**Kick-off: battery quadcopter for spraying field crops**

Public crop-protection services and farm cooperatives want to treat wet or steep fields that tractors can't enter. They buy by tender, must account for the liquid put on each field, and repair machines in their own depots. We plan 3,000 a year. Factory cost, with one battery, should stay under €7,000.

**Work**
- Carry 50 litres of liquid, taken as 50 kg.
- Spray at least 14 litres a minute, with drop size adjustable in flight.
- Measure what each side delivers and what is left on board. Shut off the spray if power fails.

**Flight**
- Dry mass with battery: 49 kg.
- Run at 68.4 V nominal, to suit the buyers' chargers. Draw no more than 14.4 kW when hovering and spraying with a full tank.
- Hover six minutes with a full tank and land with a fifth of the charge left.
- Peak thrust at least 1.7 times the full weight.

**Handling**
- Travel on a trailer bed 1.1 m wide.
- One person makes it ready without tools. It must refuse to start if it isn't fully secured for flight.
- One person swaps the battery without tools; the pack weighs no more than 16 kg.
- Depot staff can replace any motor's electronics with hand tools, leaving the motor in place.

**Surroundings**
- 5 to 45 °C, dust, drifting pesticide, and a wash with a hose every day.
- Land in stubble 150 mm high without touching it, landing gear apart.

Processes and suppliers are open. Please say early where these targets pull against each other.

---

### Full weight against 14.4 kW

My part-by-part mass estimate is 57.3 kg dry, above the 49 kg asked, so I size the rotors for the heavier machine. With 50 kg of liquid it weighs 107.3 kg × 9.81 = 1,053 N, or 263 N a rotor.

A 1,422 mm propeller sweeps 1.59 m². Ideal hover power is 263^1.5 / √(2 × 1.225 × 1.59) = 2.2 kW. At two-thirds overall efficiency that is 3.3 kW, or 48 A at 68.4 V. Four rotors take 13.1 kW, and atomizers and pumps 1.2 kW, which makes 14.3 kW in air at 15 °C. A 1,200 mm propeller would raise rotor power by 1,422/1,200 and the total to 16.7 kW, so it loses. A larger one would need longer arms: front and rear tips already pass only 80 mm apart. At 45 °C thinner air raises rotor power by √(1.225/1.11) to 13.8 kW and the total to 15.0 kW, which is over the limit.

Each rotor has a direct-drive outrunner rated at 4 kW, and twice that for 10 s. Hover needs about 2.9 kW at the shaft, or 17 N m at an estimated 1,640 rpm, against 20 N m rated. Thrust of 500 N needs about 32 N m and 7.6 kW. At 40 rpm per volt the motor turns 2,736 rpm unloaded at 68.4 V; whether it reaches 2,300 rpm under peak load, as the pack's voltage sags, has to be worked out. Two 6004 bearings carry the shaft, and a circlip below the lower one takes the thrust.

### One pack that one person can lift

The voltage fixes 18 cells of 3.8 V. At 30 Ah they hold 2.05 kWh; four fifths of that lasts 6.8 minutes at 14.4 kW. The pack comes to about 13.8 kg. At 25 Ah the time falls to 5.7 minutes, and at 40 Ah the pack nears 18 kg.

The pack drops between two guides onto a blade connector, and a sprung latch at each end holds it. It stands 228 mm ahead of the frame's origin, which lies midway between the rotors; most of the tank lies behind, so their moments oppose each other.

### Getting 1.7 m of rotor spacing onto a 1.1 m trailer

The arms must fold. If all four folded level, the front and rear arms on each side would collide. I lean the fold axes by 19 degrees, so the front arms fold back and up, and the rear arms forward and down. Their motors then lie about 415 mm apart in height. The blades pivot 50 mm from the shaft and fold back along the arm. The widest point is the rear propeller clamps, about 0.91 m across.

The lean has a price: thrust tries to open the front joints. At 500 N it gives 500 × sin 19° × 0.68 m = 111 N m about the fold axis, and motor torque adds up to 34. The latch pulls 64 mm from the pins, so it must hold 2.3 kN. An over-centre cam lever sets 3.2 kN through disc springs of 5.4 kN/mm, so about 0.17 mm of wear uses up the margin. A plain screw clamp could hold as much, but takes longer and doesn't show whether it is tight. A sensor looks at the swing bolt, which a spring throws aside unless it is clamped.

Across the fold axis the moment is 500 × cos 19° × 0.68 = 321 N m. Shared by two bushes 56 mm apart, that is 5.7 kN each; I estimate 4.8 kN once the stop face helps. Two short 14 mm pins, rather than one through pin, leave the middle free for cables and hose.

The arm is a carbon-epoxy tube, 50 mm outside and 45 inside. At the hinge socket's mouth it sees 500 × 0.56 = 280 N m over 4,220 mm³, or 66 MPa.

### A frame with a tank through it

The tank's belly hangs through the frame, so no member can cross the middle there. Two die-cast A380 crossbeams take the arm roots, and two extruded 6063 side beams join them. A welded frame would need its four arm pads machined after welding. The castings carry pads, ribs and screw columns from the die, and at 3,000 a year the dies pay.

A casting open below draws easily from the die but twists easily too. A 1.52 mm aluminium plate, bonded and screwed on, closes each crossbeam to a box. Two 10 mm pins at each beam end share the arm's moment with the screws beside them.

Two bent 6061 tubes form the landing gear and put the frame's middle 600 mm up. The pumps' lowest edge is then about 180 mm above ground.

### Spray that can be adjusted and accounted for

A boom with nozzles ties drop size to pressure and flow, and has to fold as well. I hang a 90 mm spinning disc under each rear motor instead; its speed sets the drops. At 7 litres a minute and 10,000 rpm, with channels ending at 42.5 mm radius, it needs 0.117 kg/s × 1,047 rad/s × 0.0425² = 0.22 N m. The motor is rated at 0.25.

Each side has its own pump, flow channel and normally closed valve. A magnet turns the impeller through a closed cup, so the pump has no shaft seal to wear.

The HDPE tank is rotationally moulded, with 3 mm walls and a sump that slopes to the outlet. It rests on three load cells through slotted lugs, because it grows with heat.

### Blades, castings and the price

The blades are carbon-filled nylon. Glass-filled nylon would cost less on eight blades a machine, but would add about 0.2 kg in all and could flutter too close to peak speed, as the end of the check below shows. A core is moulded first and the skin over it, since a 17 mm root moulded in one shot would tend to form voids.

Hinges, motor bases and lids are A380 die castings, drafted and then machined only at their seats and holes. The nose, battery and pump housings are injection-moulded. Cable seals and the lid and hatch gaskets are die-cut.

### Current past the hinge, water kept out

Each arm carries two 8 AWG leads and a data cable in one braided loom. The rear looms run in nylon ducts under the side beams; the rear arms also carry a hose. Rubber seals grip what passes through at each arm's root and where it enters the motor base.

The speed controller hangs under a finned lid beside its motor. Six M4 screws free the lid; five M5 lug screws, the plugs and six M3 screws free the board. Foam gaskets, grommets and membrane vents close this bay and the nose.

The arm looms have no fuses, because a quadcopter falls if one blows. A short in an arm is left to the pack's protection. That passes 600 A for 10 s, enough to burn a lead, so each arm needs a fuse at the busbars that carries full thrust but blows on a short. A fuse for 128 A at full thrust and for the pack's full voltage has to be chosen, and room found for it: the looms' lugs sit straight on the busbars, in rows only 17 mm apart.

### Order of assembly

Crossbeams, side beams and landing gear come first. The distribution board follows, then the arms with motors and controllers. The tank is lowered onto its cells, the pumps are fitted, and the nose is closed. Propellers and battery come last.

### Check against the brief

- **Dry mass, 49 kg:** missed, at an estimated 57.3 kg. Large direct-drive motors and solid blades are part of the reason. Motors, castings and blades must lose 8.3 kg, and whatever the fuses, sensors and separate drivers add; how much each can give has to be worked out.
- **50 litres:** the rotors are sized for the load; the tank's volume is to be tested by filling the first moulding.
- **14 litres a minute and drop size:** disc torque suffices at 10,000 rpm by calculation. At 15,000 rpm, for the finest drops, it allows only about 5 litres a minute a side. The brief asks for adjustable drops, not for the finest at full flow: at 7 litres a minute a side the disc's speed can be varied up to 10,000 × 0.25/0.22, or about 11,000 rpm. Both are to be tested, once the pressure lost between pump and disc at full flow has been worked out.
- **Measuring and shut-off:** met by flow meter, load cells and normally closed valves.
- **68.4 V:** met.
- **14.4 kW and six minutes:** 14.3 kW and 6.8 minutes calculated at 15 °C; to be tested. At 45 °C the power is missed, at 15.0 kW, and the time is 6.6 minutes. Bringing the dry mass down to 49 kg would cut that power to 13.8 × (99/107.3)^1.5 + 1.2 = 13.4 kW.
- **Thrust, 1.7 times weight:** 2,000/1,053 = 1.9 calculated, but only 1.72 at 45 °C and the same speed; to be tested, once the motors' speed under peak load has been worked out.
- **Trailer, 1.1 m:** met, at about 0.91 m.
- **Set-up without tools:** met by hand levers.
- **Start lock:** missed in part. Sensors watch the four arm latches and a contact shows that the battery is seated, but nothing watches the two battery latches or the tank's cap. Each of the three needs a sensor in the start lock. Their seats, leads and inputs have to be worked out, as all sockets on the main board and the spray hub are taken.
- **Battery:** met, at about 13.8 kg against 16 kg, with hand latches.
- **Replacing motor electronics:** met with hex keys for the four rotor motors. Missed for the pump, atomizer and camera-tilt motors, whose drivers are sealed inside them, so the whole unit is changed. These need separate drivers, which add weight and cables, unless the buyers accept changing such small motors whole. Where the drivers sit and how they are sealed has to be worked out.
- **Dust, heat, pesticide and washing:** to be tested. How hot the closed pack gets in a full hover at 45 °C, and whether pesticide solvents crack its PC-ABS case or the ASA nose, have to be worked out first.
- **Stubble, 150 mm:** met, at about 180 mm.
- **Cost:** not costed; a parts list priced for 3,000 a year must show whether it stays under €7,000. Die castings, extruded beams and moulded housings serve it; carbon-filled blades add to it.

Two weak spots need tests before release. The hinge's bore edges and stop face may bed in at first full thrust, so the joint needs proof and fatigue tests. The blades may flutter close to the 2,300 rpm peak, so they need a whirl test. Light aircraft keep a fifth in hand, here 2,760 rpm. In glass-filled nylon I estimate that flutter starts at 2,500 rpm, so the blades are carbon-filled. Flutter speed goes roughly with the square root of the stiffness in twist, which must be (2,760/2,500)² = 1.22 times that of glass-filled blades. Whether it is depends on how the fibres lie in the moulding, and has to be worked out in a new flutter estimate before the whirl test.

The model below doesn't yet have the arm fuses, the three sensors, the small motors' separate drivers or the savings in weight. The fuses, the sensors and the blades' flutter estimate hold up its release for safety, the weight and the small motors' drivers for the brief.

design.py (build123d, millimetres) builds the pieces and their assembly, and ends with product, the parts list, where each made piece names the folder of its shop programs. Its other words: bodies: what moves as one, the first standing still; joins: how the copies of a body hold; joints: a tree, each at 0 in the pose drawn; stops: copies that meet at the end of a range; springs: their two ends; order: each copy with the way it comes from, and how far; show: about six seconds of the product at work; limbs: a latch, tab or flap that bends as part of its piece; carries: the load of its use; yearly: how many are made in a year; spec: the ratings, loads, sizes and flows of such a product; drives: what moves each axis; tools: tool points with their payload; balances: it walks, flies, swims or balances; harnesses: wires and cables with their ends, holds and runs, cut to length. Part 1 of 5:

FILE: design.py
"""Crop-spraying quadcopter: 50 litre tank, four folding arms, two rear disc atomizers. x right, y forward, z up."""
import math
from functools import cache

from build123d import *


# Shop standards
DRAFT, POCKET_DRAFT, CORE_DRAFT = 1, 1.2, 1.5
PITCH = {3: 0.5, 4: 0.7, 5: 0.8, 6: 1, 8: 1.25, 10: 1, 12: 1.5, 20: 1.5, 30: 1.5}
CLEAR = {3: 3.4, 4: 4.5, 5: 5.5, 6: 6.6, 8: 8.2, 12: 12.4}
LEAD_IN = 0.5
BOARD_R, BOARD_HOLE, WIRE_HOLE = 4, 3.2, 4.4
BATTERY_VOLTS, ROTOR_AMPS = 68.4, 48  # 18 cells; each rotor in a hover with a full tank
TAPPING_D, TAPPING_PILOT, TAPPING_CLEAR = 3.5, 2.8, 3.9

# Rotor layout: each arm starts at a pad of its crossbeam
FRAME_Z = 600
PAD_X, PAD_W = 192, 100
PAD_Y = {"front": 436, "rear": -301}
ARM_ANGLE = {"front": 25, "rear": -37}
ARM_REACH = 745
PROP_D, PEAK_THRUST = 1422, 500
ROTOR_ANGLE = {"front right": -23, "front left": -23, "rear left": -3, "rear right": 22}
HINGE_ROLL = 19  # front arms fold upward and rear arms downward
FOLD = {"front": 110, "rear": 121}

# Frame
FRAME_X, FRAME_H = 210, 84
BEAM_Y, BEAM_L, BEAM_H, BEAM_FLANGE, BEAM_WEB, BEAM_LIP = 69, 632, 90, 20, 2.5, 2.7
BEAM_SCREW = 24  # half the square of four M5 at each beam end
BEAM_PIN, BEAM_PIN_D, BEAM_PIN_L = 28, 10, 14  # two pins at each beam end take the arm's 250 N m
BELLY_T, BELLY_DRAINS, BELLY_PORT, BELLY_PORT_D = 1.52, [(20, 15), (72, 15)], (160, 60), 32
BELLY_EDGE, BELLY_PAD_SCREWS = {"front": 14, "rear": 18}, (-17, 22)  # behind and across each arm's pad
BELLY_WEB = {"front": 5.5, "rear": 3.4}
BELLY_WALL_SCREWS = {"front": [(125.5, 62), (129, 30), (133.5, -4)], "rear": []}
CAST_FOOT = BELLY_T - FRAME_H / 2
LUG_X, LUG_END = FRAME_X - BEAM_WEB, 124
CAST_WALL, CAST_DECK, CAST_RIB, PAD_WALL, LUG_WALL = 2.6, 3, 2, 7.5, 6.5
FRONT_BAR, REAR_BAR = (76, LUG_END), (-8, 39)  # faces of the bars, measured inward from the pads
FRONT_NOOK, FRONT_NOOK_R = (118, FRONT_BAR[0]), 14  # between the front bar and each arm's root
MID_BEAM_W, MID_BEAM_H = 19.05, 25.4
MID_SCREW_Z = (23, 35.5)
DUCT_Y, DUCT_L, DUCT_W, DUCT_DROP, DUCT_WALL, DUCT_SCREW, DUCT_SCREW_Z = 35, 370, 26, 30, 2, 150, -35
ANGLE_LEG, ANGLE_WALL, ANGLE_L, ANGLE_SCREW, ANGLE_SCREW_DROP = 44.45, 4.76, 36, 9, 28

# Landing gear
LEG_D, LEG_WALL, LEG_BEND = 28.575, 1.6, 90
LEG_HALF, LEG_TOP, LEG_KNEE, LEG_DROP = 281, 28, 100, 582
LEG_OFFSET, LEG_SPLAY, LEG_LEAN, LEG_BOLT = 21, 2, 20, -20
SOCKET_W, SOCKET_H, SOCKET_PLATE, SOCKET_R, SOCKET_BORE = 64, 80, 3.5, 18, 29
BRACE_D, BRACE_WALL, BRACE_DROP, BRACE_FLAT, BRACE_END = 19.05, 1.5, 355, 24, 10
CLAMP_W, CLAMP_BOLT, CLAMP_EAR, CLAMP_WALL, CLAMP_SLIT = 40, 27, 4.5, 3.5, BRACE_WALL
CLAMP_SCREW, CLAMP_PILOT, CLAMP_BOSS = 4.8, 4, 15.5
SKID_PAD_L, SKID_PAD_WALL, SKID_PAD_AT = 70, 4, 280
REAR_RADAR_SCREW = 25

# Arm hinge, x along the arm and y toward the fold
TUBE_D, TUBE_BORE, TUBE_SEAT, SOCKET_DEPTH = 50, 45, 50.2, 75
FORK_L, FORK_FLANGE, FORK_SCREW = 65, 8, (38, 18)
PILOT_D, CABLE_BORE = 44, 38
HINGE_HALF, HINGE_WALL, PIN_Y, EAR_R = 31, 4, 18, 17
EAR_EDGE = PIN_Y + EAR_R
FORK_CORNER = 16  # this inside round backs the tongue's stop face
CHEEK_IN, CHEEK_OUT, CHEEK_BOSS, CHEEK_SEAT, CHEEK_SPOT_D, CHEEK_DRAFT = 33.5, 39.5, (35, 43), 42.5, 34, 0.6
EAR_IN, EAR_OUT, EAR_SEAT = 23.2, 32.7, 32.2
TONGUE_POCKET, TONGUE_POCKET_R, TONGUE_WALL, TUBE_START = 40, 12, 5.5, 45
TONGUE_NECK = [(0, 49), (16, 38), (TONGUE_POCKET, 30), (58, 28)]  # x and radius: the ears' walls run on past the pocket's end
TONGUE_L = TUBE_START + SOCKET_DEPTH
GUSSET_Y, GUSSET_L, GUSSET_T = 39, 40, 5  # from the fork's flange to the free edge of each cheek
PIN_D, PIN_HEAD, PIN_THREAD, BUSH_D, BUSH_L, BUSH_FLANGE, SPOT_D = 14, 19, 13.5, 16, 10, 1, 23  # 4.8 kN on a pin at peak thrust
SENSOR_X, SENSOR_GAP, SENSOR_NUT_L = -8, 1, 11.5
LATCH_Y, LATCH_PIVOT, LATCH_LUG, LATCH_HALF, LATCH_SLOT = -46, -26.5, 14, 10, 3.9  # set to 3.2 kN; peak thrust and torque pull with 2.3 kN
CAM_R, CAM_THROW, CAM_PAST, CAM_SEAT_R, CAM_SEAT_DEPTH = 11, 2, 10, 13.2, 0.6
LEVER_L, LEVER_HALF, LEVER_SLOT, LEVER_WINDOW, TOOTH_W, TOOTH_L = 130, 14.5, 7.4, (76.8, 88.5), 6, 2.2
BARREL_D, BARREL_FLAT, SWING_BOLT_L, SET_NUT_L, SET_NUT_THREAD = 12.7, 4.5, 75, 14, 10
LATCH_DISCS, LATCH_DISC_T, LATCH_STACK = 4, 1.5, 7.4  # 8 high when free, 5.4 kN a mm
LATCH_PIN_L, KICK_WIRE, KICK_COIL, KICK_HOOK = 30, 1.1, (10.4, 15.4), 11
CAM_X = LATCH_LUG + CAM_R + CAM_THROW * math.cos(math.radians(CAM_PAST))
LEVER_OPEN, BOLT_OPEN, LEVER_RANGE, BOLT_RANGE = 90, 28, 108, {"front": 39.5, "rear": 96}
KEY_RIB, KEY_SCREWS = 33, (70, 113)
CATCH_T, CATCH_W, CATCH_R = 0.46, 13, 2
CATCH_LEGS = ((13, 90), (21, 35), (4, 0))  # flat length, then the bend that follows it
CATCH_HOLE, CATCH_WINDOW, CATCH_OPEN = 6.5, (9, 20.4), 7.5
REST_OUT, REST_W, REST_WALL, JAW_WALL, REST_MOUTH, REST_SCREWS = 77.7, 34, 8, 10, 40, (-58, -78)
SEAL_T, SEAL_GRIP, LOOM_D, LOOM_AT, HOSE_D, HOSE_AT = 6, 1, 13, 8.8, 14, -8.6

# Motor base and speed controller, from the rotor axis on the tube's centre line
BASE_TOP, BASE_FLOOR, BASE_FLANGE, BASE_WALL = 34, -32, 4.5, 2.2
BASE_END, BASE_HALF, BASE_RIM, BOWL_R, PLATE_R = -283, 35, 44, 58, 75
BASE_KEYS = (BASE_END - 20, BASE_END - 55)
ROD_SOCKET_L, ROD_SOCKET_R, ROD_BOLT_Z = 28, 17, -48
HOSE_HOLE_X, HOSE_HOLE_D, HOSE_LEAN, HOSE_Y, VALVE_LEAD_Y = -118, 32, 30, -3, 10
LEAD_HOLE_D, LEAD_D, LEAD_X, VENT_X, VENT_D = 16, 6.4, 4, 40, 3.3
LID_SCREWS = [(x, y) for x in (-274, -181, -88) for y in (-39.5, 39.5)]
LID_T, FIN_H, FIN_PITCH = 2.5, 13, 8
LID_GAP, LID_FOOT_R, GASKET_T = 2.7, 3.3, 4  # the foam gaskets are squeezed by a third
ESC_X, ESC_L, ESC_W, ESC_DROP, PCB_T = -177, 196, 60, 4, 1.6
ESC_SCREWS = [(x, y) for x in (-93.5, 21, 93.5) for y in (-25.5, 25.5)]
PHASE_PITCH, TERMINAL_W, TERMINAL_H, TERMINAL_SCREW = 16.5, 10, 14, 9
# Net, place and the way that its screw faces
ESC_TERMINALS = [("VBAT", (-34, -19.5), -90), ("GND", (-34, 19.5), 90), ("U", (84, -PHASE_PITCH), -90), ("V", (86, 0), 135), ("W", (84, PHASE_PITCH), 90)]
ESC_SOCKETS = {"J6": ("PH", 4, (-94, -17)), "J7": ("VH", 4, (-92.5, 5)), "J8": ("PH", 2, (-94, -4))}
HEAT_PAD, HEAT_PAD_GAP = (50.5, 42, 50, 1.5), 1.15  # x from the board's middle, length, width, thickness; squeezed

# Rotor motor
MOTOR_R, YOKE_IN, MAGNET_IN, STATOR_R, STATOR_IN = 78, 75.5, 72.4, 72, 50
STACK_Z, YOKE_Z, SLOTS, POLES = (51, 71), (50, 80), 36, 42
MOTOR_PCD, COVER_PCD, HUB_PCD, FAN_PCD = 132, 62, 40, 132
CARRIER_Z, CARRIER_PLATE, CARRIER_PILOT = 32, 37, 55.5
BEARING_Z, BEARING_W, BEARING_D, BEARING_RACE, BALL_D, SHAFT_D = (42, 66), 12, 42, 27, 6.35, 20  # two 6004 bearings
BEARING_SEAT = BEARING_D - 0.02  # N7
CARRIER_TOP = BEARING_Z[1] + BEARING_W
GROOVE_D, GROOVE_W, CIRCLIP_T = 19, 1.3, 1.2  # DIN 471, 20 mm
SHAFT_END, SHAFT_HEAD, SHAFT_HEAD_H, WAVE_T = 36, 26, 4, 0.8
BELL_DECK, BELL_HUB_R, BELL_TOP, BELL_SPIGOT, WINDOW_PCD, WINDOW_D = 83.5, 27, 105, 5, 98, 25
COVER_D, COVER_T = 72, 1.21
FAN_R, FAN_Z, FAN_T, FAN_VANES = 83, 93, 2, 16
CARRIER_RIBS, CARRIER_DRAIN_D, CARRIER_DRAIN_ANGLE = 6, 3, 24  # a drain for each pocket between the ribs
PHASE_X = -57
PHASE_WINDOW = (PHASE_X - 6, PHASE_X + 4.5), (-14, 14)

# Propeller
BLADE_PIVOT, ROOT_R, ROOT_T, ROOT_BLEND, WASHER_T, SLEEVE_D = 50, 21, 17, 1.5, 1, 12  # 8 kN on a pivot at 2300 rpm
CLAMP_T, CLAMP_BOSS_R, CLAMP_WING_R = 7, 27, 20
DISC_SPRING_H = 1  # fitted, 590 N: 1.1 N m of friction on each blade
CLAMP_GAP = ROOT_T + 2 * WASHER_T + DISC_SPRING_H
BLADE_EDGE, BLADE_FOLD, BLADE_PARK = 0.8, 104, 89
CORE_SHARE, CORE_R, CORE_ROWS = 0.38, 17, 8  # the first shot of a blade
# From the pivot: station, chord, pitch angle, thickness, camber, share of the chord ahead of the pivot line
BLADE_ROWS = [(0, 39, 0, 16, 0, 0.5), (40, 50, 3, 13.5, 0, 0.5), (80, 65, 14, 12.4, 1.5, 0.43), (130, 86, 21, 11.8, 2.6, 0.38),
              (200, 98, 19.5, 11, 3, 0.38), (300, 96, 15, 10, 3, 0.4), (420, 91, 12, 8.4, 2.8, 0.4), (540, 84, 10, 6.4, 2.6, 0.4),
              (625, 77, 9, 4.6, 2.3, 0.4), (PROP_D / 2 - BLADE_PIVOT, 64, 8.5, 3.2, 1.7, 0.35)]

# Tank, from the filler's axis at the frame's middle height
CAP_Y = -135
TANK_WALL, TANK_TOP, TANK_SHOULDER, TANK_FLOOR = 3, 150, 56, -346
TANK_HALF, TANK_FRONT, TANK_BACK, TANK_R = 220, 250, -160, 28
WAIST_HALF, WAIST_FRONT, WAIST_BACK, WAIST_R, SUMP_START = 175, 240, -75, 50, -190
WAIST_BLEND = 30  # the full belly hangs from the shoulder by this round
SUMP_HALF, SUMP_RISE, SUMP_BOSS_H = 40, 50, 13
NECK_R, NECK_STEP, MOUTH_R, MOUTH_Z, MOUTH_D = 75, 176, 64, 184, 104.7
NECK_LUG_Z, NECK_LUG_H, NECK_LUG_RAMP, NECK_LUG_OUT = 163, 4.5, 14, 4  # quarter-turn lugs for a thread
CAP_R, CAP_WALL, CAP_SKIRT, CAP_SEAL_T, CAP_LUG_W, CAP_RANGE = 83, 2.5, 157, 6, 24, 158
FLAT_SEAL_T, FLAT_SEAL_GAP = 2, 1.6  # rubber washers, free and squeezed
OUTLET_Y, LEVEL_Y = 105, 65
CELL_H, CELL_Y, TANK_LUG_REACH, TANK_LUG_T = 44, -158, 18, 4
TANK_LUG_W, TANK_LUG_H, LUG_SLEEVE_D, LUG_PLAY = 100, 30, 9, 3
FRONT_CELL_Y = CAP_Y + TANK_FRONT + TANK_LUG_REACH
METER_Z, METER_SCREW, METER_PAD_H = 485, 38, 14
HUB_SCREW, HUB_H = 45, 26

# Pump, along its axis from the inlet
PUMP_Z, TEE_HALF, COLLAR_L = 218, 28, 30
HANGER_HALF, HANGER_LOW, HANGER_FOOT, HANGER_HOLE, HANGER_SHEET, HANGER_BEND = 45, 13, 20, 12, 1.9, 2
VOLUTE_FRONT, VOLUTE_L, VOLUTE_R, VOLUTE_RIM, PUMP_WALL = 14, 33, 28.5, 35, 2.5
PUMP_OUTLET, PUMP_PCD, PUMP_CLOCK = 22.5, 76, 15
CAN_R, CAN_END, CUP_T, CERAMIC_D = 14, 54, 3, 6
CARBON_D, CARBON_FLANGE = 9, (12, 1.5)
LANTERN_R, LANTERN_END, PUMP_MOTOR_PCD = 26, 72, 30
SMALL_SHAFT, SMALL_FLAT = 6, 2.5

# Atomizer, in the motor base's coordinates
ROD_R, ROD_CONE, ROD_END, HEAD_R, ROD_WALL = 13.5, (-170, -195), -250, 26, 3
HEAD_SCREWS, HEAD_PCD, HEAD_MOTOR_PCD = (0, 120, 240), 61, 25
FEED_T, FEED_R, VALVE_X, GALLERY_Z, FEED_X = 3.5, 36, -44, -10.5, -15
VALVE_STUD = 8  # ISO 9974 stud end M10 x 1
DISC_R, DISC_Z, DISC_T, DISC_VANES = 45, -276, 2, 24

# Battery
BATTERY_Y, BATTERY_W, BATTERY_D, BATTERY_RIM, BATTERY_Z, BATTERY_H = 228, 318, 112, 11, 725, 273
CASE_WALL, RIM_T, LID_H, LID_RIB = 2.5, 3.5, 27, 9
BEAK_HALF, BEAK_END, PLUG_Y, PLUG_SCREW = 70, 123.5, 103, 53
CASE_SCREWS = [(x, y) for x in (-135, 135) for y in (-62.5, 62.5)] + [(x, BEAK_END - 4.5) for x in (-55, 55)]
HANDLE_HALF, HANDLE_H, HANDLE_W = 100, 36, 24
BUTTON_Y = -36
CELLS, CELL_SIZE, CELL_TAB = 18, (15, 97, 236), 8
CELL_PAD = (22, 80, 230)  # at both ends of the stack, which swells by 8 % in its life
LINK_X, LINK_W, LINK_T, LINK_START, LINK_Z = 28, 19.05, 3, 30, 6
GUIDE_X, GUIDE_W, GUIDE_SCREW, CASE_RIB = 165, 90, (11, 20), 22
RIB_L, RAIL_T, FUNNEL_Y = 170, 3, 72
LATCH_W, LATCH_T, LATCH_ROOT, LATCH_HOOK, LATCH_TAB = 30, 4, 83, 5, 32  # 30 N at the tab frees it

# Nose
NOSE_HALF, NOSE_BACK, NOSE_CHEEK, NOSE_FRONT, NOSE_FACE = 186, 312, 505, 600, 110
NOSE_TOP, NOSE_BOTTOM, NOSE_R, NOSE_WALL, NOSE_DRAFT = 112, -108, 18, 2.5, 3
HATCH_Y, HATCH_SEAL = 535, 2.7
NOSE_SCREWS = [(s * x, y) for s in (1, -1) for x, y in ((96, 338), (146, 475.3))]
WELL_R, RECESS_Y, RECESS_IN, BAY_HALF, BAY_Y = 5.5, 498, 3, 78, 354
BEAD_H, BEAD_GAP, BEAD_BITE, TAIL_HALF, TAIL_H = 3, 2, 0.25, 17, 16
LOOM_SEAL_X, LOOM_SEAL_HALF, LOOM_SEAL_H, LOOM_SEAL_DROP = 151, 14, 34, 20
RADAR_Y, RADAR_D, RADAR_H, RADAR_SEAT, RADAR_PCD = 468, 100, 175, 122, 70
GNSS_AT, GNSS_SEAT = (138, 415), 142
VISION_AT, VISION_SEAT = (86, 503), 120
LAMP_X, AERIAL_AT, CAMERA_Y = 55, (100, 470), 485
NOSE_VENT_Y, NOSE_VENT_D, NOSE_VENT_PCD, NOSE_VENT_HOLE = 435, 40, 20, 6  # the barometer breathes through it
BOARD_Y, BOARD_W, BOARD_H, BOARD_T = 380, 208, 184, 2
BRACKET_X, BOARD_SCREW_Z, BRACKET_SCREW_Z = 96, (-86, 8, 86), (-24, 28)
BUSBAR_Z, BUSBAR_L, BUSBAR_W, BUSBAR_T, LUG_AT = (-24, -62), 70, 31.75, 6.35, (26, 8.5)
MODULE_X, MODULE_Z, MODULE_SIZE, MODULE_SCREW = (-60, 0, 60), 69, (56, 40, 20), 22
SOCKET_SCREW, POST_D, LUG_T = 66, 12, 1.2


# ---------------------------------------------------------------- features used by many pieces

LOW = (Align.CENTER, Align.CENTER, Align.MIN)
HIGH = (Align.CENTER, Align.CENTER, Align.MAX)


def tan(degrees):
    return math.tan(math.radians(degrees))


def polar(radius, degrees):
    return radius * math.cos(math.radians(degrees)), radius * math.sin(math.radians(degrees))


def bolt_circle(diameter, count, start=0):
    return [polar(diameter / 2, start + 360 * k / count) for k in range(count)]


def corners(x, y):
    return [(x, y), (-x, y), (-x, -y), (x, -y)]


def both_sides(half):
    """An outline from its +x half."""
    return [*half, *((-x, y) for x, y in reversed(half))]


def outline(points, plane=Plane.XY):
    """A sketch of one polygon that faces along its plane's normal."""
    turning = sum(a[0] * b[1] - a[1] * b[0] for a, b in zip(points, [*points[1:], points[0]]))
    with BuildSketch(plane) as sketch:
        Polygon(*(points if turning > 0 else points[::-1]), align=None)
    return sketch.sketch


def turned(points, at=(0, 0), mode=Mode.ADD):
    """Revolves (r, z) points about an upright axis."""
    revolve(outline(points, Plane((*at, 0), (1, 0, 0), (0, -1, 0))), Axis((*at, 0), (0, 0, 1)), mode=mode)


def boss(at, radius, start, end, draft=DRAFT, mode=Mode.ADD):
    """An upright cone that has its radius at start and narrows toward end."""
    turned([(0, start), (radius, start), (radius - abs(end - start) * tan(draft), end), (0, end)], at, mode)


def block(x, y, z, mode=Mode.ADD):
    """A box between two values on each axis."""
    with Locations((sum(x) / 2, sum(y) / 2, sum(z) / 2)):
        Box(*(abs(b - a) for a, b in (x, y, z)), mode=mode)


def rod(at, along, diameter, length, mode=Mode.ADD):
    with Locations(Plane(at, z_dir=along)):
        Cylinder(diameter / 2, length, align=LOW, mode=mode)


def pad(plane, u, v, height, draft=DRAFT, radius=0, mode=Mode.ADD):
    """A drafted rectangle between two values on each axis of a plane."""
    with BuildSketch(plane) as sketch:
        with Locations((sum(u) / 2, sum(v) / 2)):
            Rectangle(abs(u[1] - u[0]), abs(v[1] - v[0]))
        if radius:
            fillet(sketch.vertices(), radius)
    drafted(sketch.sketch, height, draft, mode)


def drafted(sketch, height, draft=DRAFT, mode=Mode.ADD):
    """Extrudes a sketch to either side, narrowing as it goes."""
    for face in sketch.faces():
        extrude(face if height > 0 else -face, abs(height), taper=draft, mode=mode)


def hole(at, along, d, depth, **more):
    return {"at": tuple(Vector(at)), "along": tuple(Vector(along).normalized()), "d": d, "depth": depth, **more}


def tapped(at, along, size, length, depth=None, **more):
    """A metric thread of that length, drilled three pitches deeper."""
    return hole(at, along, round(size - PITCH[size], 1), depth or length + 3 * PITCH[size], tap=size, tap_depth=length, pitch=PITCH[size], **more)


def drill(holes):
    """Cuts drilled holes with their points; threads stand at the major diameter."""
    cuts = []
    for h in holes:
        r, depth, axis = h["d"] / 2, h["depth"], Plane(h["at"], z_dir=h["along"])
        point = r / tan(59)
        mouth = [(h["tap"] / 2, 0), (h["tap"] / 2, h["tap_depth"]), (r, h["tap_depth"])] if "tap" in h else [(r, 0)]
        section = Plane(h["at"], axis.x_dir, -axis.y_dir)
        cuts.append(revolve(outline([(0, 0), *mouth, (r, depth), (0, depth + point)], section), Axis(h["at"], h["along"]), mode=Mode.PRIVATE))
    add(cuts, mode=Mode.SUBTRACT)


def spot(frame, x=0, y=0, z=0):
    """Where a point of a frame lies."""
    return (frame * Pos(x, y, z)).position


def way(frame, x=0, y=0, z=0):
    """Where a direction of a frame points."""
    return (spot(frame, x, y, z) - frame.position).normalized()


def facing(at, z_dir, x_dir=None):
    return Plane(at, x_dir=x_dir, z_dir=z_dir).location


# ---------------------------------------------------------------- frames

SIDES = {"right": 1, "left": -1}


def root_frame(end, side):
    """On the crossbeam's pad, x along the arm."""
    return Pos(side * PAD_X, PAD_Y[end], FRAME_Z) * Rot(0, 0, ARM_ANGLE[end] if side > 0 else 180 - ARM_ANGLE[end])


def hinge_roll(end, side):
    folds_left = (end == "rear") == (side > 0)
    return -side * HINGE_ROLL + (0 if folds_left else 180)


def hinge_frame(end, side):
    return root_frame(end, side) * Pos(FORK_L, 0, 0) * Rot(hinge_roll(end, side), 0, 0)


def beam_frame(side, y, x=FRAME_X):
    """On a side beam's face, z outward and y up."""
    return facing((side * x, y, FRAME_Z), (side, 0, 0), (0, side, 0))


def rest_frame(end, side):
    """On the side beam, abreast of the folded arm: x outward, z along the arm, the beam's middle toward -y."""
    folded = hinge_frame(end, side) * Pos(0, PIN_Y, 0) * Rot(0, 0, FOLD[end]) * Pos(0, -PIN_Y, 0)
    along = way(folded, 1)
    tube = spot(folded, (side * (FRAME_X + REST_OUT) - folded.position.X) / along.X)
    return facing((side * FRAME_X, tube.Y, tube.Z), (0, side * along.Y, side * along.Z), (side, 0, 0))


LEG_IN_SOCKET = Pos(0, 0, LEG_OFFSET) * Rot(-LEG_SPLAY, 0, 0)


def clamp_frame(side, fore):
    """Where a brace meets a leg: y up the leg, z square to leg and brace, away from the middle."""
    leg, u = beam_frame(side, BEAM_Y) * LEG_IN_SOCKET, side * fore
    up = way(leg, -u * tan(LEG_LEAN), 1, 0)
    out = up.cross(Vector(fore, 0, 0))
    return facing(spot(leg, u * (LEG_HALF + (BRACE_DROP - LEG_KNEE) * tan(LEG_LEAN)), -BRACE_DROP), out, up.cross(out))


BRACE_HALF = spot(clamp_frame(1, -1), -CLAMP_BOLT).X


def tongue_key(x):
    """The seat of a screw on the tongue's drafted rib."""
    return facing((x, x * tan(DRAFT) - KEY_RIB, 0), (tan(DRAFT), -1, 0), (-1, -tan(DRAFT), 0))


def base_key(x):
    """The seat of a screw under the motor base's socket."""
    return facing((x, 0, BASE_FLOOR + 1 + (BASE_END - x) * tan(DRAFT)), (-tan(DRAFT), 0, -1))


# ---------------------------------------------------------------- frame

def beam_section(side):
    half, inner = BEAM_H / 2, BEAM_H / 2 - BEAM_LIP
    upper = [(0, half), (-BEAM_FLANGE, half), (-BEAM_FLANGE, inner), (-BEAM_WEB, inner)]
    return [(side * x, z) for x, z in [*upper, *((x, -z) for x, z in reversed(upper))]]


def beam_holes(side):
    inward = (-side, 0, 0)
    m5 = [(end + y, z) for end in (LEG_HALF, -LEG_HALF) for y, z in corners(BEAM_SCREW, BEAM_SCREW)]
    m5 += [(FRONT_CELL_Y - BEAM_Y, z) for z in MID_SCREW_Z]
    m5 += [(CELL_Y - BEAM_Y + y, FRAME_H / 2 - ANGLE_SCREW_DROP) for y in (ANGLE_SCREW, -ANGLE_SCREW)]
    m5 += [(at.Y - BEAM_Y, at.Z - FRAME_Z) for at in (spot(rest_frame(end, side), y=y) for end in FOLD for y in REST_SCREWS)]
    return [*(hole((0, y, z), inward, CLEAR[5], 4) for y, z in m5),
            *(hole((0, y, z), inward, BEAM_PIN_D, 4) for y, z in corners(LEG_HALF, BEAM_PIN)),
            *(hole((0, BATTERY_Y - BEAM_Y + y, z), inward, TAPPING_CLEAR, 4) for y, z in corners(*GUIDE_SCREW)),
            *(hole((0, DUCT_Y - BEAM_Y + y, DUCT_SCREW_Z), inward, CLEAR[4], 4) for y in (DUCT_SCREW, -DUCT_SCREW))]


def make_right_side_beam():
    with BuildPart() as beam:
        extrude(outline(beam_section(1), Plane.XZ), BEAM_L / 2, both=True)
        drill(beam_holes(1))
    return beam.part


def make_left_side_beam():
    with BuildPart() as beam:
        mirror(make_right_side_beam(), Plane.YZ)
    return beam.part


def pad_point(end, along, across):
    """A point by the crossbeam's +x pad; the crossbeam's y points to the middle of the frame."""
    a, t = polar(along, -abs(ARM_ANGLE[end])), polar(across, 90 - abs(ARM_ANGLE[end]))
    return PAD_X + a[0] + t[0], a[1] + t[1]


def crossbeam_end(end):
    """The undrafted faces of the +x end: arm pad, step and side beam seat."""
    corner = pad_point(end, 0, PAD_W / 2)
    step = (LUG_X, corner[1] + (corner[0] - LUG_X) * tan(abs(ARM_ANGLE[end])))
    return [pad_point(end, 0, -PAD_W / 2), corner, step, (LUG_X, LUG_END)]


def beyond_crossbeam(end, side, far=280):
    _, corner, step, _ = crossbeam_end(end)
    start = pad_point(end, 0, -PAD_W / 2 - 15)
    return outline([(side * x, y) for x, y in (start, corner, step, (LUG_X, LUG_END + 15), (far, LUG_END + 15), (far, start[1]))])


def crossbeam_frame(end):
    return Pos(0, PAD_Y[end], FRAME_Z) * Rot(0, 0, 180 if end == "front" else 0)


def crossbeam_flanks(end):
    """The plan's corners before and after the +x end."""
    toe = crossbeam_end(end)[0][1]
    if end == "front":
        return [FRONT_NOOK, (133, toe)], []
    return [(115, REAR_BAR[0]), (148, toe)], [(190, LUG_END), (108, REAR_BAR[1])]


def crossbeam_plan(end):
    before, after = crossbeam_flanks(end)
    return both_sides([*before, *crossbeam_end(end), *after])


def crossbeam_sketch(end, points, plane=Plane.XY):
    """The front arms' moment turns a corner into the bar, which is rounded."""
    with BuildSketch(plane) as plan:
        add(outline(points))
        if end == "front":
            fillet([plan.vertices().sort_by_distance(at)[0] for at in both_sides([FRONT_NOOK])], FRONT_NOOK_R)
    return plan.sketch


def belly_screws(end):
    """Round the +x arm's root, each in a column that stands on a wall or is webbed to the pad."""
    return [*(pad_point(end, -BELLY_EDGE[end], across) for across in BELLY_PAD_SCREWS), *BELLY_WALL_SCREWS[end]]


@cache
def crossbeam_casting(end):
    """A ribbed channel, open below, with an arm pad and a side beam seat at each end."""
    before, after = crossbeam_flanks(end)
    ribs = (0, BRACKET_X) if end == "front" else (HUB_SCREW, 100)
    bottom = Plane.XY.offset(-FRAME_H / 2)
    with BuildPart() as beam:
        drafted(crossbeam_sketch(end, both_sides([*before, (240, before[-1][1]), (240, LUG_END), *after]), bottom), FRAME_H)
        for side in (1, -1):
            extrude(beyond_crossbeam(end, side), FRAME_H, both=True, mode=Mode.SUBTRACT)
        plan = outline(crossbeam_plan(end))
        seats = [outline([(side * x, y) for x, y in (pad_point(end, a, t) for a, t in ((-PAD_WALL, -60), (9, -60), (9, 60), (-PAD_WALL, 60)))]) for side in (1, -1)]
        with BuildSketch(bottom) as pockets:
            add(plan)
            offset(amount=-CAST_WALL, kind=Kind.INTERSECTION)
            add(seats, mode=Mode.SUBTRACT)
            Rectangle(2 * (LUG_X - LUG_WALL), 400, mode=Mode.INTERSECT)
            with Locations(*{(side * x, 0) for x in ribs for side in (1, -1)}):
                Rectangle(CAST_RIB, 400, mode=Mode.SUBTRACT)
            fillet(pockets.vertices(), 2.5)
        drafted(pockets.sketch, FRAME_H - CAST_DECK, POCKET_DRAFT, Mode.SUBTRACT)
        for side in (1, -1):
            behind_pad = Plane((side * PAD_X, 0, -FRAME_H / 2), polar(side, -side * abs(ARM_ANGLE[end])))
            pad(behind_pad, (-28, -PAD_WALL - 0.2), (side * 15, side * (PAD_W / 2 - CAST_WALL - 0.4)), FRAME_H - CAST_DECK - 1, POCKET_DRAFT, 2.5, Mode.SUBTRACT)
        if end == "front":
            columns = [(BRACKET_X, PAD_Y[end] - NOSE_SCREWS[0][1]), (BRACKET_X, FRONT_BAR[0] + 6), (NOSE_SCREWS[1][0], PAD_Y[end] - NOSE_SCREWS[1][1])]
        else:
            columns = [(HUB_SCREW, sum(REAR_BAR) / 2)]
        for x, y in both_sides([*columns, *belly_screws(end)]):
            boss((x, y), 4.5, FRAME_H / 2 - 1, -FRAME_H / 2, 0.55)
        for side in (1, -1):
            under_deck = Plane((side * PAD_X, 0, FRAME_H / 2 - 1), polar(side, -side * abs(ARM_ANGLE[end])))
            for y in (side * across for across in BELLY_PAD_SCREWS):
                pad(under_deck, (-BELLY_EDGE[end], -PAD_WALL / 2), (y - BELLY_WEB[end] / 2, y + BELLY_WEB[end] / 2), 1 - FRAME_H, 0.55)
        if end == "front":
            for side in (1, -1):
                boss((side * SOCKET_SCREW, PAD_Y[end] - BATTERY_Y - PLUG_Y), 5, FRAME_H / 2 - 1, FRAME_H / 2 - 8, 3)
        split(bisect_by=Plane.XY.offset(CAST_FOOT))
    return beam.part


def bracket_seat(side, z):
    """On the front crossbeam's drafted front wall."""
    y = PAD_Y["front"] - FRONT_BAR[0] - (z + FRAME_H / 2) * tan(DRAFT)
    return facing((side * BRACKET_X, y, FRAME_Z + z), (0, 1, tan(DRAFT)))


def crossbeam_holes(end):
    local, holes = crossbeam_frame(end).inverse(), []
    top, bottom, up, down = FRAME_Z + FRAME_H / 2, FRAME_Z + CAST_FOOT, (0, 0, 1), (0, 0, -1)
    for side in (1, -1):
        hinge = local * hinge_frame(end, side)
        inward = way(hinge, -1)
        holes.append(hole(spot(hinge, -FORK_L), inward, PILOT_D, 95))
        holes += [tapped(spot(hinge, -FORK_L, y, z), inward, 6, 13) for y, z in corners(*FORK_SCREW)]
        seat = local * beam_frame(side, BEAM_Y + math.copysign(LEG_HALF, PAD_Y[end]), LUG_X)
        holes += [tapped(spot(seat, *at), way(seat, z=-1), 5, 11) for at in corners(BEAM_SCREW, BEAM_SCREW)]
        holes += [hole(spot(seat, 0, y), way(seat, z=-1), BEAM_PIN_D, BEAM_PIN_L) for y in (BEAM_PIN, -BEAM_PIN)]
        holes += [tapped((side * x, y, CAST_FOOT), up, 4, 10) for x, y in belly_screws(end)]
        if end == "rear":
            holes.append(tapped((side * HUB_SCREW, sum(REAR_BAR) / 2, CAST_FOOT), up, 4, 11))
            continue
        holes.append(tapped(spot(local, side * SOCKET_SCREW, BATTERY_Y + PLUG_Y, top), down, 4, 10))
        holes.append(tapped((side * NOSE_SCREWS[1][0], pad_point(end, 0, -PAD_W / 2)[1], 0), (0, 1, 0), 4, 12))
        for z in BRACKET_SCREW_Z:
            seat = local * bracket_seat(side, z)
            holes.append(tapped(seat.position, way(seat, z=-1), 4, 12))
    if end == "front":
        holes += [tapped(spot(local, x, y, z), along, 4, 11) for x, y in NOSE_SCREWS for z, along in ((top, down), (bottom, up))]
    return holes


def crossbeam(end):
    with BuildPart() as beam:
        add(crossbeam_casting(end))
        drill(crossbeam_holes(end))
    return beam.part


def make_front_crossbeam():
    return crossbeam("front")


def make_rear_crossbeam():
    return crossbeam("rear")


def belly_holes(end):
    """Diameter and place."""
    screws = [(CLEAR[4], at) for at in both_sides(belly_screws(end))]
    if end == "front":
        return [*screws, *((CLEAR[4], (x, PAD_Y[end] - y)) for x, y in NOSE_SCREWS)]
    return [*screws, *((CLEAR[4], at) for at in both_sides([(HUB_SCREW, sum(REAR_BAR) / 2), *BELLY_DRAINS])), *((BELLY_PORT_D, at) for at in both_sides([BELLY_PORT]))]


def belly_plate(end):
    """Bonded and screwed to the crossbeam, it closes the channel to a box that carries the arms' moments and the frame's twist."""
    with BuildPart() as plate:
        extrude(crossbeam_sketch(end, crossbeam_plan(end)), BELLY_T)
        for d, at in belly_holes(end):
            with Locations(at):
                Hole(d / 2)
    return plate.part


def make_front_belly_plate():
    return belly_plate("front")


def make_rear_belly_plate():
    return belly_plate("rear")


MID_BEAM_HOLES = [hole((0, 0, 0), (0, 0, -1), CLEAR[6], MID_BEAM_H + 1),
                  *(tapped((s * LUG_X, 0, z - FRAME_H / 2), (-s, 0, 0), 5, 14) for s in (1, -1) for z in MID_SCREW_Z)]


def make_middle_beam():
    with BuildPart() as beam:
        Box(2 * LUG_X, MID_BEAM_W, MID_BEAM_H, align=HIGH)
        drill(MID_BEAM_HOLES)
    return beam.part


CELL_X = TANK_HALF + TANK_LUG_REACH
ANGLE_HOLES = [hole((CELL_X - FRAME_X, 0, 0), (0, 1, 0), CLEAR[6], 6),
               *(hole((0, ANGLE_SCREW_DROP, z), (1, 0, 0), CLEAR[5], 6) for z in (ANGLE_SCREW, -ANGLE_SCREW))]


def make_cell_bracket():
    with BuildPart() as bracket:
        section = [(0, 0), (ANGLE_LEG, 0), (ANGLE_LEG, ANGLE_WALL), (ANGLE_WALL, ANGLE_WALL), (ANGLE_WALL, ANGLE_LEG), (0, ANGLE_LEG)]
        extrude(outline(section), ANGLE_L / 2, both=True)
        drill(ANGLE_HOLES)
    return bracket.part


DUCT_FLOOR = -BEAM_H / 2 - DUCT_DROP
DUCT_SECTION = [(DUCT_SCREW_Z + 7, 0), (DUCT_SCREW_Z + 7, DUCT_WALL), (DUCT_FLOOR, DUCT_WALL), (DUCT_FLOOR, -DUCT_W), (DUCT_FLOOR + 14, -DUCT_W),
                (DUCT_FLOOR + 14, DUCT_WALL - DUCT_W), (DUCT_FLOOR + DUCT_WALL, DUCT_WALL - DUCT_W), (DUCT_FLOOR + DUCT_WALL, 0)]
DUCT_TIE = DUCT_L / 2 - 15
DUCT_HOLES = [*(hole((x, DUCT_SCREW_Z, DUCT_WALL), (0, 0, -1), CLEAR[4], 3) for x in (DUCT_SCREW, -DUCT_SCREW)),
              *(hole((x, DUCT_FLOOR, z), (0, 1, 0), 5, 3) for x in (DUCT_TIE, -DUCT_TIE) for z in (-5, -19))]


def make_cable_duct():
    with BuildPart() as duct:
        extrude(outline(DUCT_SECTION, Plane.YZ), DUCT_L / 2, both=True)
        drill(DUCT_HOLES)
    return duct.part


# ---------------------------------------------------------------- landing gear

SOCKET_MOUTH = Plane(LEG_IN_SOCKET * Pos(0, -SOCKET_H / 2 + 3, 0) * Rot(-90, 0, 0))
SOCKET_BORE_L = SOCKET_H / 2 - 3 + LEG_TOP
SOCKET_HOLES = [*(hole((x, y, 0), (0, 0, 1), CLEAR[5], 5) for x, y in corners(BEAM_SCREW, BEAM_SCREW)),
                hole(spot(LEG_IN_SOCKET, 0, LEG_BOLT, SOCKET_R + 1), way(LEG_IN_SOCKET, z=-1), CLEAR[5], 7),
                tapped(spot(LEG_IN_SOCKET, 0, LEG_BOLT, -22), way(LEG_IN_SOCKET, z=1), 5, 10)]


@cache
def leg_socket_casting():
    with BuildPart() as socket:
        with BuildSketch(SOCKET_MOUTH):
            with BuildLine():
                x, y = polar(SOCKET_R, -2)
                ThreePointArc((x, y), (0, -SOCKET_R), (-x, y))
                Polyline((-x, y), (-x - 25 * tan(2), y + 25), (x + 25 * tan(2), y + 25), (x, y))
            make_face()
        extrude(amount=SOCKET_H, dir=SOCKET_MOUTH.z_dir)
        split(bisect_by=Plane.XY)
        split(bisect_by=Plane((0, LEG_TOP + 3, 0), z_dir=(0, -1, -tan(DRAFT))))
        pad(Plane.XY, (-SOCKET_W / 2, SOCKET_W / 2), (-SOCKET_H / 2, SOCKET_H / 2), SOCKET_PLATE, 3, 6)
        for side in (1, -1):
            pad(Plane.XY, (side * 6.5, side * 16), (6 - SOCKET_H / 2, LEG_TOP), 4.3, 5, 2, Mode.SUBTRACT)
            pad(Plane.XY, (side * 11, side * 15.5), (7 - SOCKET_H / 2, LEG_TOP - 1), 7, 5, 1.5, Mode.SUBTRACT)
        with Locations(LEG_IN_SOCKET * Pos(0, LEG_BOLT, SOCKET_R + 1)):
            Cone(7, 6, 4, align=HIGH)
        with Locations(Plane((0, LEG_TOP - 1, LEG_OFFSET + 0.6), z_dir=(0, -1, 0))):
            Cone(SOCKET_BORE / 2 - 2, SOCKET_BORE / 2 - 0.9, SOCKET_BORE_L + 1, align=LOW, mode=Mode.SUBTRACT)
    return socket.part


def make_leg_socket():
    with BuildPart() as socket:
        add(leg_socket_casting())
        rod(SOCKET_MOUTH.origin, SOCKET_MOUTH.z_dir, SOCKET_BORE, SOCKET_BORE_L, Mode.SUBTRACT)
        drill(SOCKET_HOLES)
    return socket.part


LEG_POINTS = both_sides([(LEG_HALF, LEG_TOP), (LEG_HALF, -LEG_KNEE), (LEG_HALF + (LEG_DROP - LEG_KNEE) * tan(LEG_LEAN), -LEG_DROP)])


def make_landing_frame():
    with BuildPart() as frame:
        with BuildLine() as path:
            FilletPolyline(*LEG_POINTS, radius=LEG_BEND)
        with BuildSketch(Plane((*LEG_POINTS[0], 0), z_dir=(0, -1, 0))):
            Circle(LEG_D / 2)
            Circle(LEG_D / 2 - LEG_WALL, mode=Mode.SUBTRACT)
        sweep(path=path.wire())
        with Locations((LEG_HALF, LEG_BOLT), (-LEG_HALF, LEG_BOLT)):
            Hole(CLEAR[5] / 2)
    return frame.part


BRACE_HOLES = [(BRACE_HALF, 5), (REAR_RADAR_SCREW, 6)]


def make_brace():
    """A tube with both ends pressed flat; the holes that carry the radar at the rear drain the front one."""
    end, width = BRACE_HALF + BRACE_END, math.pi * (BRACE_D - BRACE_WALL) / 2 + BRACE_WALL
    flat, round_to = end - BRACE_FLAT, end - BRACE_FLAT - 1.2 * BRACE_D
    with BuildPart() as tube:
        for wall, mode in ((0, Mode.ADD), (BRACE_WALL, Mode.SUBTRACT)):
            rod((0, 0, 0), (1, 0, 0), BRACE_D - 2 * wall, round_to, mode)
            with BuildSketch(Plane.YZ.offset(round_to)):
                with BuildLine():
                    for start in (-45, 45, 135, 225):
                        CenterArc((0, 0), BRACE_D / 2 - wall, start, 90)
                make_face()
            with BuildSketch(Plane.YZ.offset(flat)):
                SlotOverall(width - 2 * wall, 0.1 if wall else 2 * BRACE_WALL)
            loft(ruled=True, mode=mode)
        with BuildSketch(Plane.YZ.offset(flat)):
            SlotOverall(width, 2 * BRACE_WALL)
        extrude(amount=BRACE_FLAT)
        for x, size in BRACE_HOLES:
            with Locations((x, 0)):
                Hole(CLEAR[size] / 2)
        mirror(about=Plane.YZ)
    return tube.part


def make_leg_clamp():
    """One half; two of them, each screwed into the other's boss, squeeze the leg and the brace's flat end."""
    seat, half = Plane.XY.offset(CLAMP_SLIT), CLAMP_BOLT + 8
    with BuildPart() as clamp:
        rod((0, -CLAMP_W, 0), (0, 1, 0), LEG_D + 2 * CLAMP_WALL, 2 * CLAMP_W)
        block((-half - 1, half + 1), (-CLAMP_W, CLAMP_W), (0, CLAMP_EAR))
        pad(seat, (-half, half), (-CLAMP_W / 2, CLAMP_W / 2), LEG_D, 2, 10, Mode.INTERSECT)
        rod((0, -CLAMP_W, 0), (0, 1, 0), LEG_D, 2 * CLAMP_W, Mode.SUBTRACT)
        boss((-CLAMP_BOLT, 0), CLAMP_SCREW + 0.2, CLAMP_EAR, CLAMP_BOSS)
        boss((-CLAMP_BOLT, 0), CLAMP_PILOT / 2, CLAMP_BOSS, 0, 0.5, Mode.SUBTRACT)
        with Locations((CLAMP_BOLT, 0)):
            Hole(CLEAR[5] / 2)
    return clamp.part


def make_skid_pad():
    with BuildPart() as skid_pad:
        with BuildSketch():
            Circle(LEG_D / 2 + SKID_PAD_WALL)
            Circle(LEG_D / 2, mode=Mode.SUBTRACT)
            Rectangle(2 * LEG_D, LEG_D, align=(Align.CENTER, Align.MIN), mode=Mode.SUBTRACT)
        extrude(amount=SKID_PAD_L, both=True)
    return skid_pad.part


# ---------------------------------------------------------------- arm hinge and latch

def hinge_ear(inner, outer, toward):
    """The half-round of an ear that reaches across the joint plane."""
    with BuildPart() as ear:
        pad(Plane.YZ, (PIN_Y - 20, PIN_Y + 20), (inner, outer), toward * (EAR_R + 2))
        with Locations((0, PIN_Y)):
            Cylinder(EAR_R, 100, mode=Mode.INTERSECT)
    return ear.part


@cache
def fork_casting():
    back, length = Plane.YZ.offset(-FORK_L), FORK_L - FORK_FLANGE
    shoulder, grown = Plane.YZ.offset(-length), length * tan(CHEEK_DRAFT)
    (foot, top), core = CHEEK_BOSS, PIN_D / 2 - 0.6
    cored_boss = [(0, foot), (EAR_R + 0.5, foot), (EAR_R + 0.2, top - 1.2), (EAR_R - 1, top), (core, top), (core - 0.4, foot + 1), (0, foot + 1)]
    gusset = [(-length, PIN_Y), (-length, GUSSET_Y), (GUSSET_L - length, EAR_EDGE - 3), (GUSSET_L - length, PIN_Y)]
    with BuildPart() as fork:
        pad(back, (LATCH_Y - 9, FORK_SCREW[0] + 9), (-CHEEK_BOSS[1], CHEEK_BOSS[1]), FORK_FLANGE, 2, 20)
        with BuildSketch(shoulder) as body:
            with Locations(((EAR_EDGE - HINGE_HALF) / 2, 0)):
                Rectangle(HINGE_HALF + EAR_EDGE + 2 * grown, 2 * (CHEEK_OUT + grown))
            fillet(body.vertices().group_by(Axis.X)[0], FORK_CORNER + HINGE_WALL)
            fillet(body.vertices().group_by(Axis.X)[-1], 6)
        drafted(body.sketch, length, CHEEK_DRAFT)
        for side in (1, -1):
            add(hinge_ear(side * CHEEK_IN, side * (CHEEK_BOSS[0] + 0.5), 1))
            with BuildPart():
                pad(shoulder, (PIN_Y, 2 * HINGE_HALF), (side * (CHEEK_IN - 2), side * (CHEEK_IN + GUSSET_T)), GUSSET_L, CHEEK_DRAFT)
                extrude(outline(gusset), CHEEK_OUT, both=True, mode=Mode.INTERSECT)
            turned([(r, side * z) for r, z in cored_boss], (0, PIN_Y))
            pad(shoulder, (LATCH_Y - 7.5, -HINGE_HALF + 2), (side * (LATCH_SLOT - 0.3), side * (LATCH_HALF + 0.9)), length + LATCH_PIVOT + 8, CORE_DRAFT)
        pad(Plane.YZ, (HINGE_WALL - HINGE_HALF, 2 * HINGE_HALF), (-CHEEK_IN, CHEEK_IN), -length, CHEEK_DRAFT, FORK_CORNER, Mode.SUBTRACT)
        with Locations(back):
            Cone(PILOT_D / 2 - 0.3, PILOT_D / 2 - 0.1, 3, align=HIGH)
            Cone(CABLE_BORE / 2, CABLE_BORE / 2 + 0.15, FORK_FLANGE, align=LOW, mode=Mode.SUBTRACT)
            Cone(CABLE_BORE / 2 + 0.2, CABLE_BORE / 2, 3, align=HIGH, mode=Mode.SUBTRACT)
    return fork.part


SENSOR_SEAT = facing((SENSOR_X, SENSOR_X * tan(CHEEK_DRAFT) - HINGE_HALF, 0), (tan(CHEEK_DRAFT), -1, 0), (1, tan(CHEEK_DRAFT), 0))
FORK_HOLES = [*(hole((-FORK_L, y, z), (1, 0, 0), CLEAR[6], FORK_FLANGE + 1) for y, z in corners(*FORK_SCREW)),
              hole(SENSOR_SEAT.position, way(SENSOR_SEAT, z=-1), 7, HINGE_WALL + 5, tap=8, tap_depth=HINGE_WALL + 3, pitch=1)]


def make_hinge_fork():
    with BuildPart() as fork:
        add(fork_casting())
        with Locations((0, PIN_Y)):
            Hole(PIN_D / 2)
        with Locations((LATCH_PIVOT, LATCH_Y)):
            Hole(3)
        for side in (1, -1):
            rod((0, PIN_Y, side * CHEEK_SEAT), (0, 0, side), CHEEK_SPOT_D, 2, Mode.SUBTRACT)
        drill(FORK_HOLES)
    return fork.part


def tongue_pocket():
    """Open toward the fold, so that the cables can bow."""
    with BuildPart() as pocket:
        with BuildSketch(Plane.YZ):
            with Locations((TONGUE_WALL + 9, 0)):
                RectangleRounded(2 * HINGE_HALF + 18, 2 * EAR_IN, 4)
        with BuildSketch(Plane.YZ.offset(TONGUE_POCKET)):
            with Locations((TONGUE_WALL + 8, 0)):
                RectangleRounded(2 * HINGE_HALF + 14, 2 * EAR_IN - 1.2, 19)
        loft(ruled=True)
        fillet(pocket.faces().sort_by(Axis.X)[-1].edges(), TONGUE_POCKET_R)
    return pocket.part


@cache
def tongue_casting():
    """Each cam seat runs on into its lug's root, as a gusset."""
    neck_end, throat = TONGUE_NECK[-1][0], TONGUE_POCKET - TONGUE_POCKET_R
    with BuildPart() as tongue:
        with BuildSketch(Plane.YZ) as head:
            with Locations(((EAR_EDGE - HINGE_HALF) / 2, 0)):
                Rectangle(HINGE_HALF + EAR_EDGE, 2 * EAR_OUT)
            fillet(head.vertices().group_by(Axis.X)[0], 12)
        drafted(head.sketch, neck_end)
        revolve(outline([(0, 0), *TONGUE_NECK, (neck_end, 0)]), Axis.X, mode=Mode.INTERSECT)
        revolve(outline([(20, 0), (20, 29.5), (TONGUE_L, 27.8), (TONGUE_L, 0)]), Axis.X)
        pad(Plane.YZ, (-KEY_RIB, -20), (-8, 8), TONGUE_L)
        for side in (1, -1):
            add(hinge_ear(side * EAR_IN, side * EAR_OUT, -1))
            with BuildPart():
                pad(Plane.YZ, (LATCH_Y - 6.5, 5 - HINGE_HALF), (side * (LEVER_SLOT - 0.9), side * (LEVER_HALF + 0.7)), LATCH_LUG + CAM_R, CORE_DRAFT)
                block((LATCH_LUG + CAM_SEAT_DEPTH, TONGUE_L), (2 * LATCH_Y, LATCH_Y), (-EAR_OUT, EAR_OUT), Mode.SUBTRACT)
                with Locations((LATCH_LUG + CAM_SEAT_R, LATCH_Y)):
                    Cylinder(CAM_SEAT_R, 2 * EAR_OUT, mode=Mode.SUBTRACT)
        add(tongue_pocket(), mode=Mode.SUBTRACT)
        bore = [(throat, 0), (throat, 22.3), (TUBE_START + 0.5, 22.7), (TUBE_START + 0.5, 24), (TONGUE_L, 24.8), (TONGUE_L, 0)]
        revolve(outline(bore), Axis.X, mode=Mode.SUBTRACT)
    return tongue.part

def tube_seat(floor, mouth):
    """Bores the socket for the arm tube, with its lead-in."""
    r, lead = TUBE_SEAT / 2, math.copysign(LEAD_IN, mouth - floor)
    revolve(outline([(floor, 0), (floor, r), (mouth - lead, r), (mouth, r + LEAD_IN), (mouth, 0)]), Axis.X, mode=Mode.SUBTRACT)


TONGUE_HOLES = [tapped(tongue_key(x).position, way(tongue_key(x), z=-1), 5, 9) for x in KEY_SCREWS]


def make_hinge_tongue():
    with BuildPart() as tongue:
        add(tongue_casting())
        tube_seat(TUBE_START, TONGUE_L)
        with Locations((0, PIN_Y)):
            Hole(BUSH_D / 2)
        for side in (1, -1):
            rod((0, PIN_Y, side * EAR_SEAT), (0, 0, side), SPOT_D, 2, Mode.SUBTRACT)
        drill(TONGUE_HOLES)
    return tongue.part


PIN_NECK = 3.6
PIN_L, PIN_FIT, PIN_HEAD_H = CHEEK_SEAT - EAR_IN + 0.3, PIN_D + 0.024, 2.5


def make_hinge_pin():
    """Pressed through the fork's cheek from inside; the tongue's bush turns on it."""
    r = PIN_FIT / 2
    with BuildPart() as pin:
        turned([(0, -PIN_HEAD_H), (PIN_HEAD / 2 - 0.5, -PIN_HEAD_H), (PIN_HEAD / 2, 0.5 - PIN_HEAD_H), (PIN_HEAD / 2, 0), (r, 0), (r, PIN_L - LEAD_IN),
                (r - LEAD_IN, PIN_L), (PIN_NECK, PIN_L), (PIN_NECK, PIN_L + 1), (4, PIN_L + 1.4), (4, PIN_L + PIN_THREAD - 0.8), (3.2, PIN_L + PIN_THREAD), (0, PIN_L + PIN_THREAD)])
    return pin.part


LEVER_BACK, LEVER_TIP = -8, -5
LEVER_FOOT_X = 60
LEVER_FOOT = (CAM_X + LEVER_FOOT_X - 1.4) * tan(DRAFT) - KEY_RIB - LATCH_Y


@cache
def lever_casting():
    """Two greased eccentrics that shut past centre, and a ribbed handle whose foot stops on the tongue; the catch stands in its window."""
    slot_end, inner, (tooth, beyond) = BARREL_FLAT + LATCH_STACK + SET_NUT_L + 2, LEVER_HALF - 3, LEVER_WINDOW
    with BuildPart() as lever:
        with BuildSketch():
            with Locations(polar(CAM_THROW, 180 + CAM_PAST)):
                Circle(CAM_R)
            Polygon((0, -10.5), (30, LEVER_BACK), (tooth - 4, LEVER_TIP), (beyond, LEVER_TIP), (LEVER_L + 1, LEVER_TIP + 1.5), (LEVER_L + 1, 0.8),
                    (beyond, 3), (tooth - 0.5, 3), (0, 9), align=None)
        extrude(amount=LEVER_HALF + 1, both=True)
        with BuildPart(mode=Mode.INTERSECT):
            for height in (15, -15):
                pad(Plane.XZ, (-20, LEVER_L), (-LEVER_HALF, LEVER_HALF), height, DRAFT, 6)
        for height in (15, -15):
            for x in ((-25, slot_end), LEVER_WINDOW):
                pad(Plane.XZ, x, (-LEVER_SLOT, LEVER_SLOT), height, -DRAFT, 1, Mode.SUBTRACT)
        with BuildPart():
            for height in (15, -15):
                pad(Plane.XZ, (tooth - 2, tooth + TOOTH_L), (-TOOTH_W / 2, TOOTH_W / 2), height)
            lead_in = [(tooth - 0.5, LEVER_TIP), (tooth + TOOTH_L + 1, LEVER_TIP), (tooth + TOOTH_L + 1, -0.5), (tooth - 0.5, 3)]
            extrude(outline(lead_in), TOOTH_W, both=True, mode=Mode.INTERSECT)
        for x, depth in (((slot_end + 2, 43), 13.5), ((45, LEVER_FOOT_X - 1.5), 12.3), ((LEVER_FOOT_X + 1.5, tooth - 2.5), 11.5), ((beyond + 3, LEVER_L - 4), 10.5)):
            pad(Plane.XZ.offset(-9), x, (-inner, inner), depth, DRAFT, 1, Mode.SUBTRACT)
        pad(Plane.XZ, (LEVER_FOOT_X - 1.4, LEVER_FOOT_X + 1.4), (-6, 6), -LEVER_FOOT)
    return lever.part


LEVER_HOLES = [hole((0, 0, LEVER_HALF), (0, 0, -1), BARREL_D + 0.1, 2 * LEVER_HALF + 1)]


def make_latch_lever():
    with BuildPart() as lever:
        add(lever_casting())
        drill(LEVER_HOLES)
    return lever.part


BARREL_BORE, BARREL_SEAT_W = 6.2, 14.4


def make_latch_barrel():
    """The lever turns on it; the swing bolt passes through, and a nut on the flat's disc springs sets the latch's pull."""
    with BuildPart() as barrel:
        Cylinder(BARREL_D / 2, 2 * LEVER_HALF)
        block((BARREL_FLAT, BARREL_D), (-BARREL_D, BARREL_D), (-BARREL_SEAT_W / 2, BARREL_SEAT_W / 2), Mode.SUBTRACT)
        rod((-BARREL_D, 0, 0), (1, 0, 0), BARREL_BORE, 2 * BARREL_D, Mode.SUBTRACT)
    return barrel.part


WINDOW_HALF = TOOTH_W / 2 + 0.6


def make_latch_catch():
    """A leaf spring whose window drops over the shut lever's tooth; a thumb pushes it aside."""
    with BuildPart() as catch:
        with BuildLine() as path:
            at, heading = Vector(-CATCH_HOLE, CATCH_T / 2), 0
            for length, bend in CATCH_LEGS:
                end = at + Vector(polar(length, heading))
                Line(at, end)
                if bend:
                    radius = CATCH_R + CATCH_T / 2
                    at = end + Vector(polar(2 * radius * math.sin(math.radians(abs(bend) / 2)), heading + bend / 2))
                    TangentArc(end, at, tangent=polar(1, heading))
                    heading += bend
        with BuildSketch(Plane((-CATCH_HOLE, CATCH_T / 2, 0), (0, 0, 1), (1, 0, 0))):
            Rectangle(CATCH_W, CATCH_T)
        sweep(path=Wire(path.line.edges()))
        rod((0, 0, 0), (0, 1, 0), CLEAR[5], 1, Mode.SUBTRACT)
        block((0, CATCH_W), CATCH_WINDOW, (-WINDOW_HALF, WINDOW_HALF), Mode.SUBTRACT)
    return catch.part


@cache
def rest_moulding():
    """A jaw of 72 Shore D on a strut; the folded arm snaps into it, and comes out at 140 N, or 45 N at the motor."""
    top, bottom, r = REST_SCREWS[0] + 11, REST_SCREWS[1] - 7, TUBE_D / 2
    core = polar(r + JAW_WALL - 3, 217)
    with BuildPart() as rest:
        strut = [(0, top + 3), (0, bottom), (REST_WALL, bottom), (REST_WALL, top - 4), (REST_OUT - 10, -14), (REST_OUT - 15, -5.5)]
        for side in (1, -1):
            drafted(outline(strut), side * REST_W / 2)
            boss((REST_OUT, 0), r + JAW_WALL, 0, side * REST_W / 2)
            boss((REST_OUT, 0), r, 0, side * REST_W / 2, -4, Mode.SUBTRACT)
            boss((REST_OUT + core[0], core[1]), 2, 3 * side, side * REST_W / 2, -DRAFT, Mode.SUBTRACT)
            boss((REST_OUT + 2 * math.sqrt(r ** 2 - REST_MOUTH ** 2 / 4), 0), r, 0, side * REST_W / 2, -4, Mode.SUBTRACT)
    return rest.part


REST_HOLES = [hole((REST_WALL, y, 0), (-1, 0, 0), CLEAR[5], REST_WALL + 1) for y in REST_SCREWS]


def make_arm_rest():
    with BuildPart() as rest:
        add(rest_moulding())
        drill(REST_HOLES)
    return rest.part


SEAL_D, FRONT_SEAL_HOLES = CABLE_BORE + 1.3, [(LOOM_AT, LOOM_D - SEAL_GRIP)]
REAR_SEAL_HOLES = [*FRONT_SEAL_HOLES, (HOSE_AT, HOSE_D - SEAL_GRIP)]
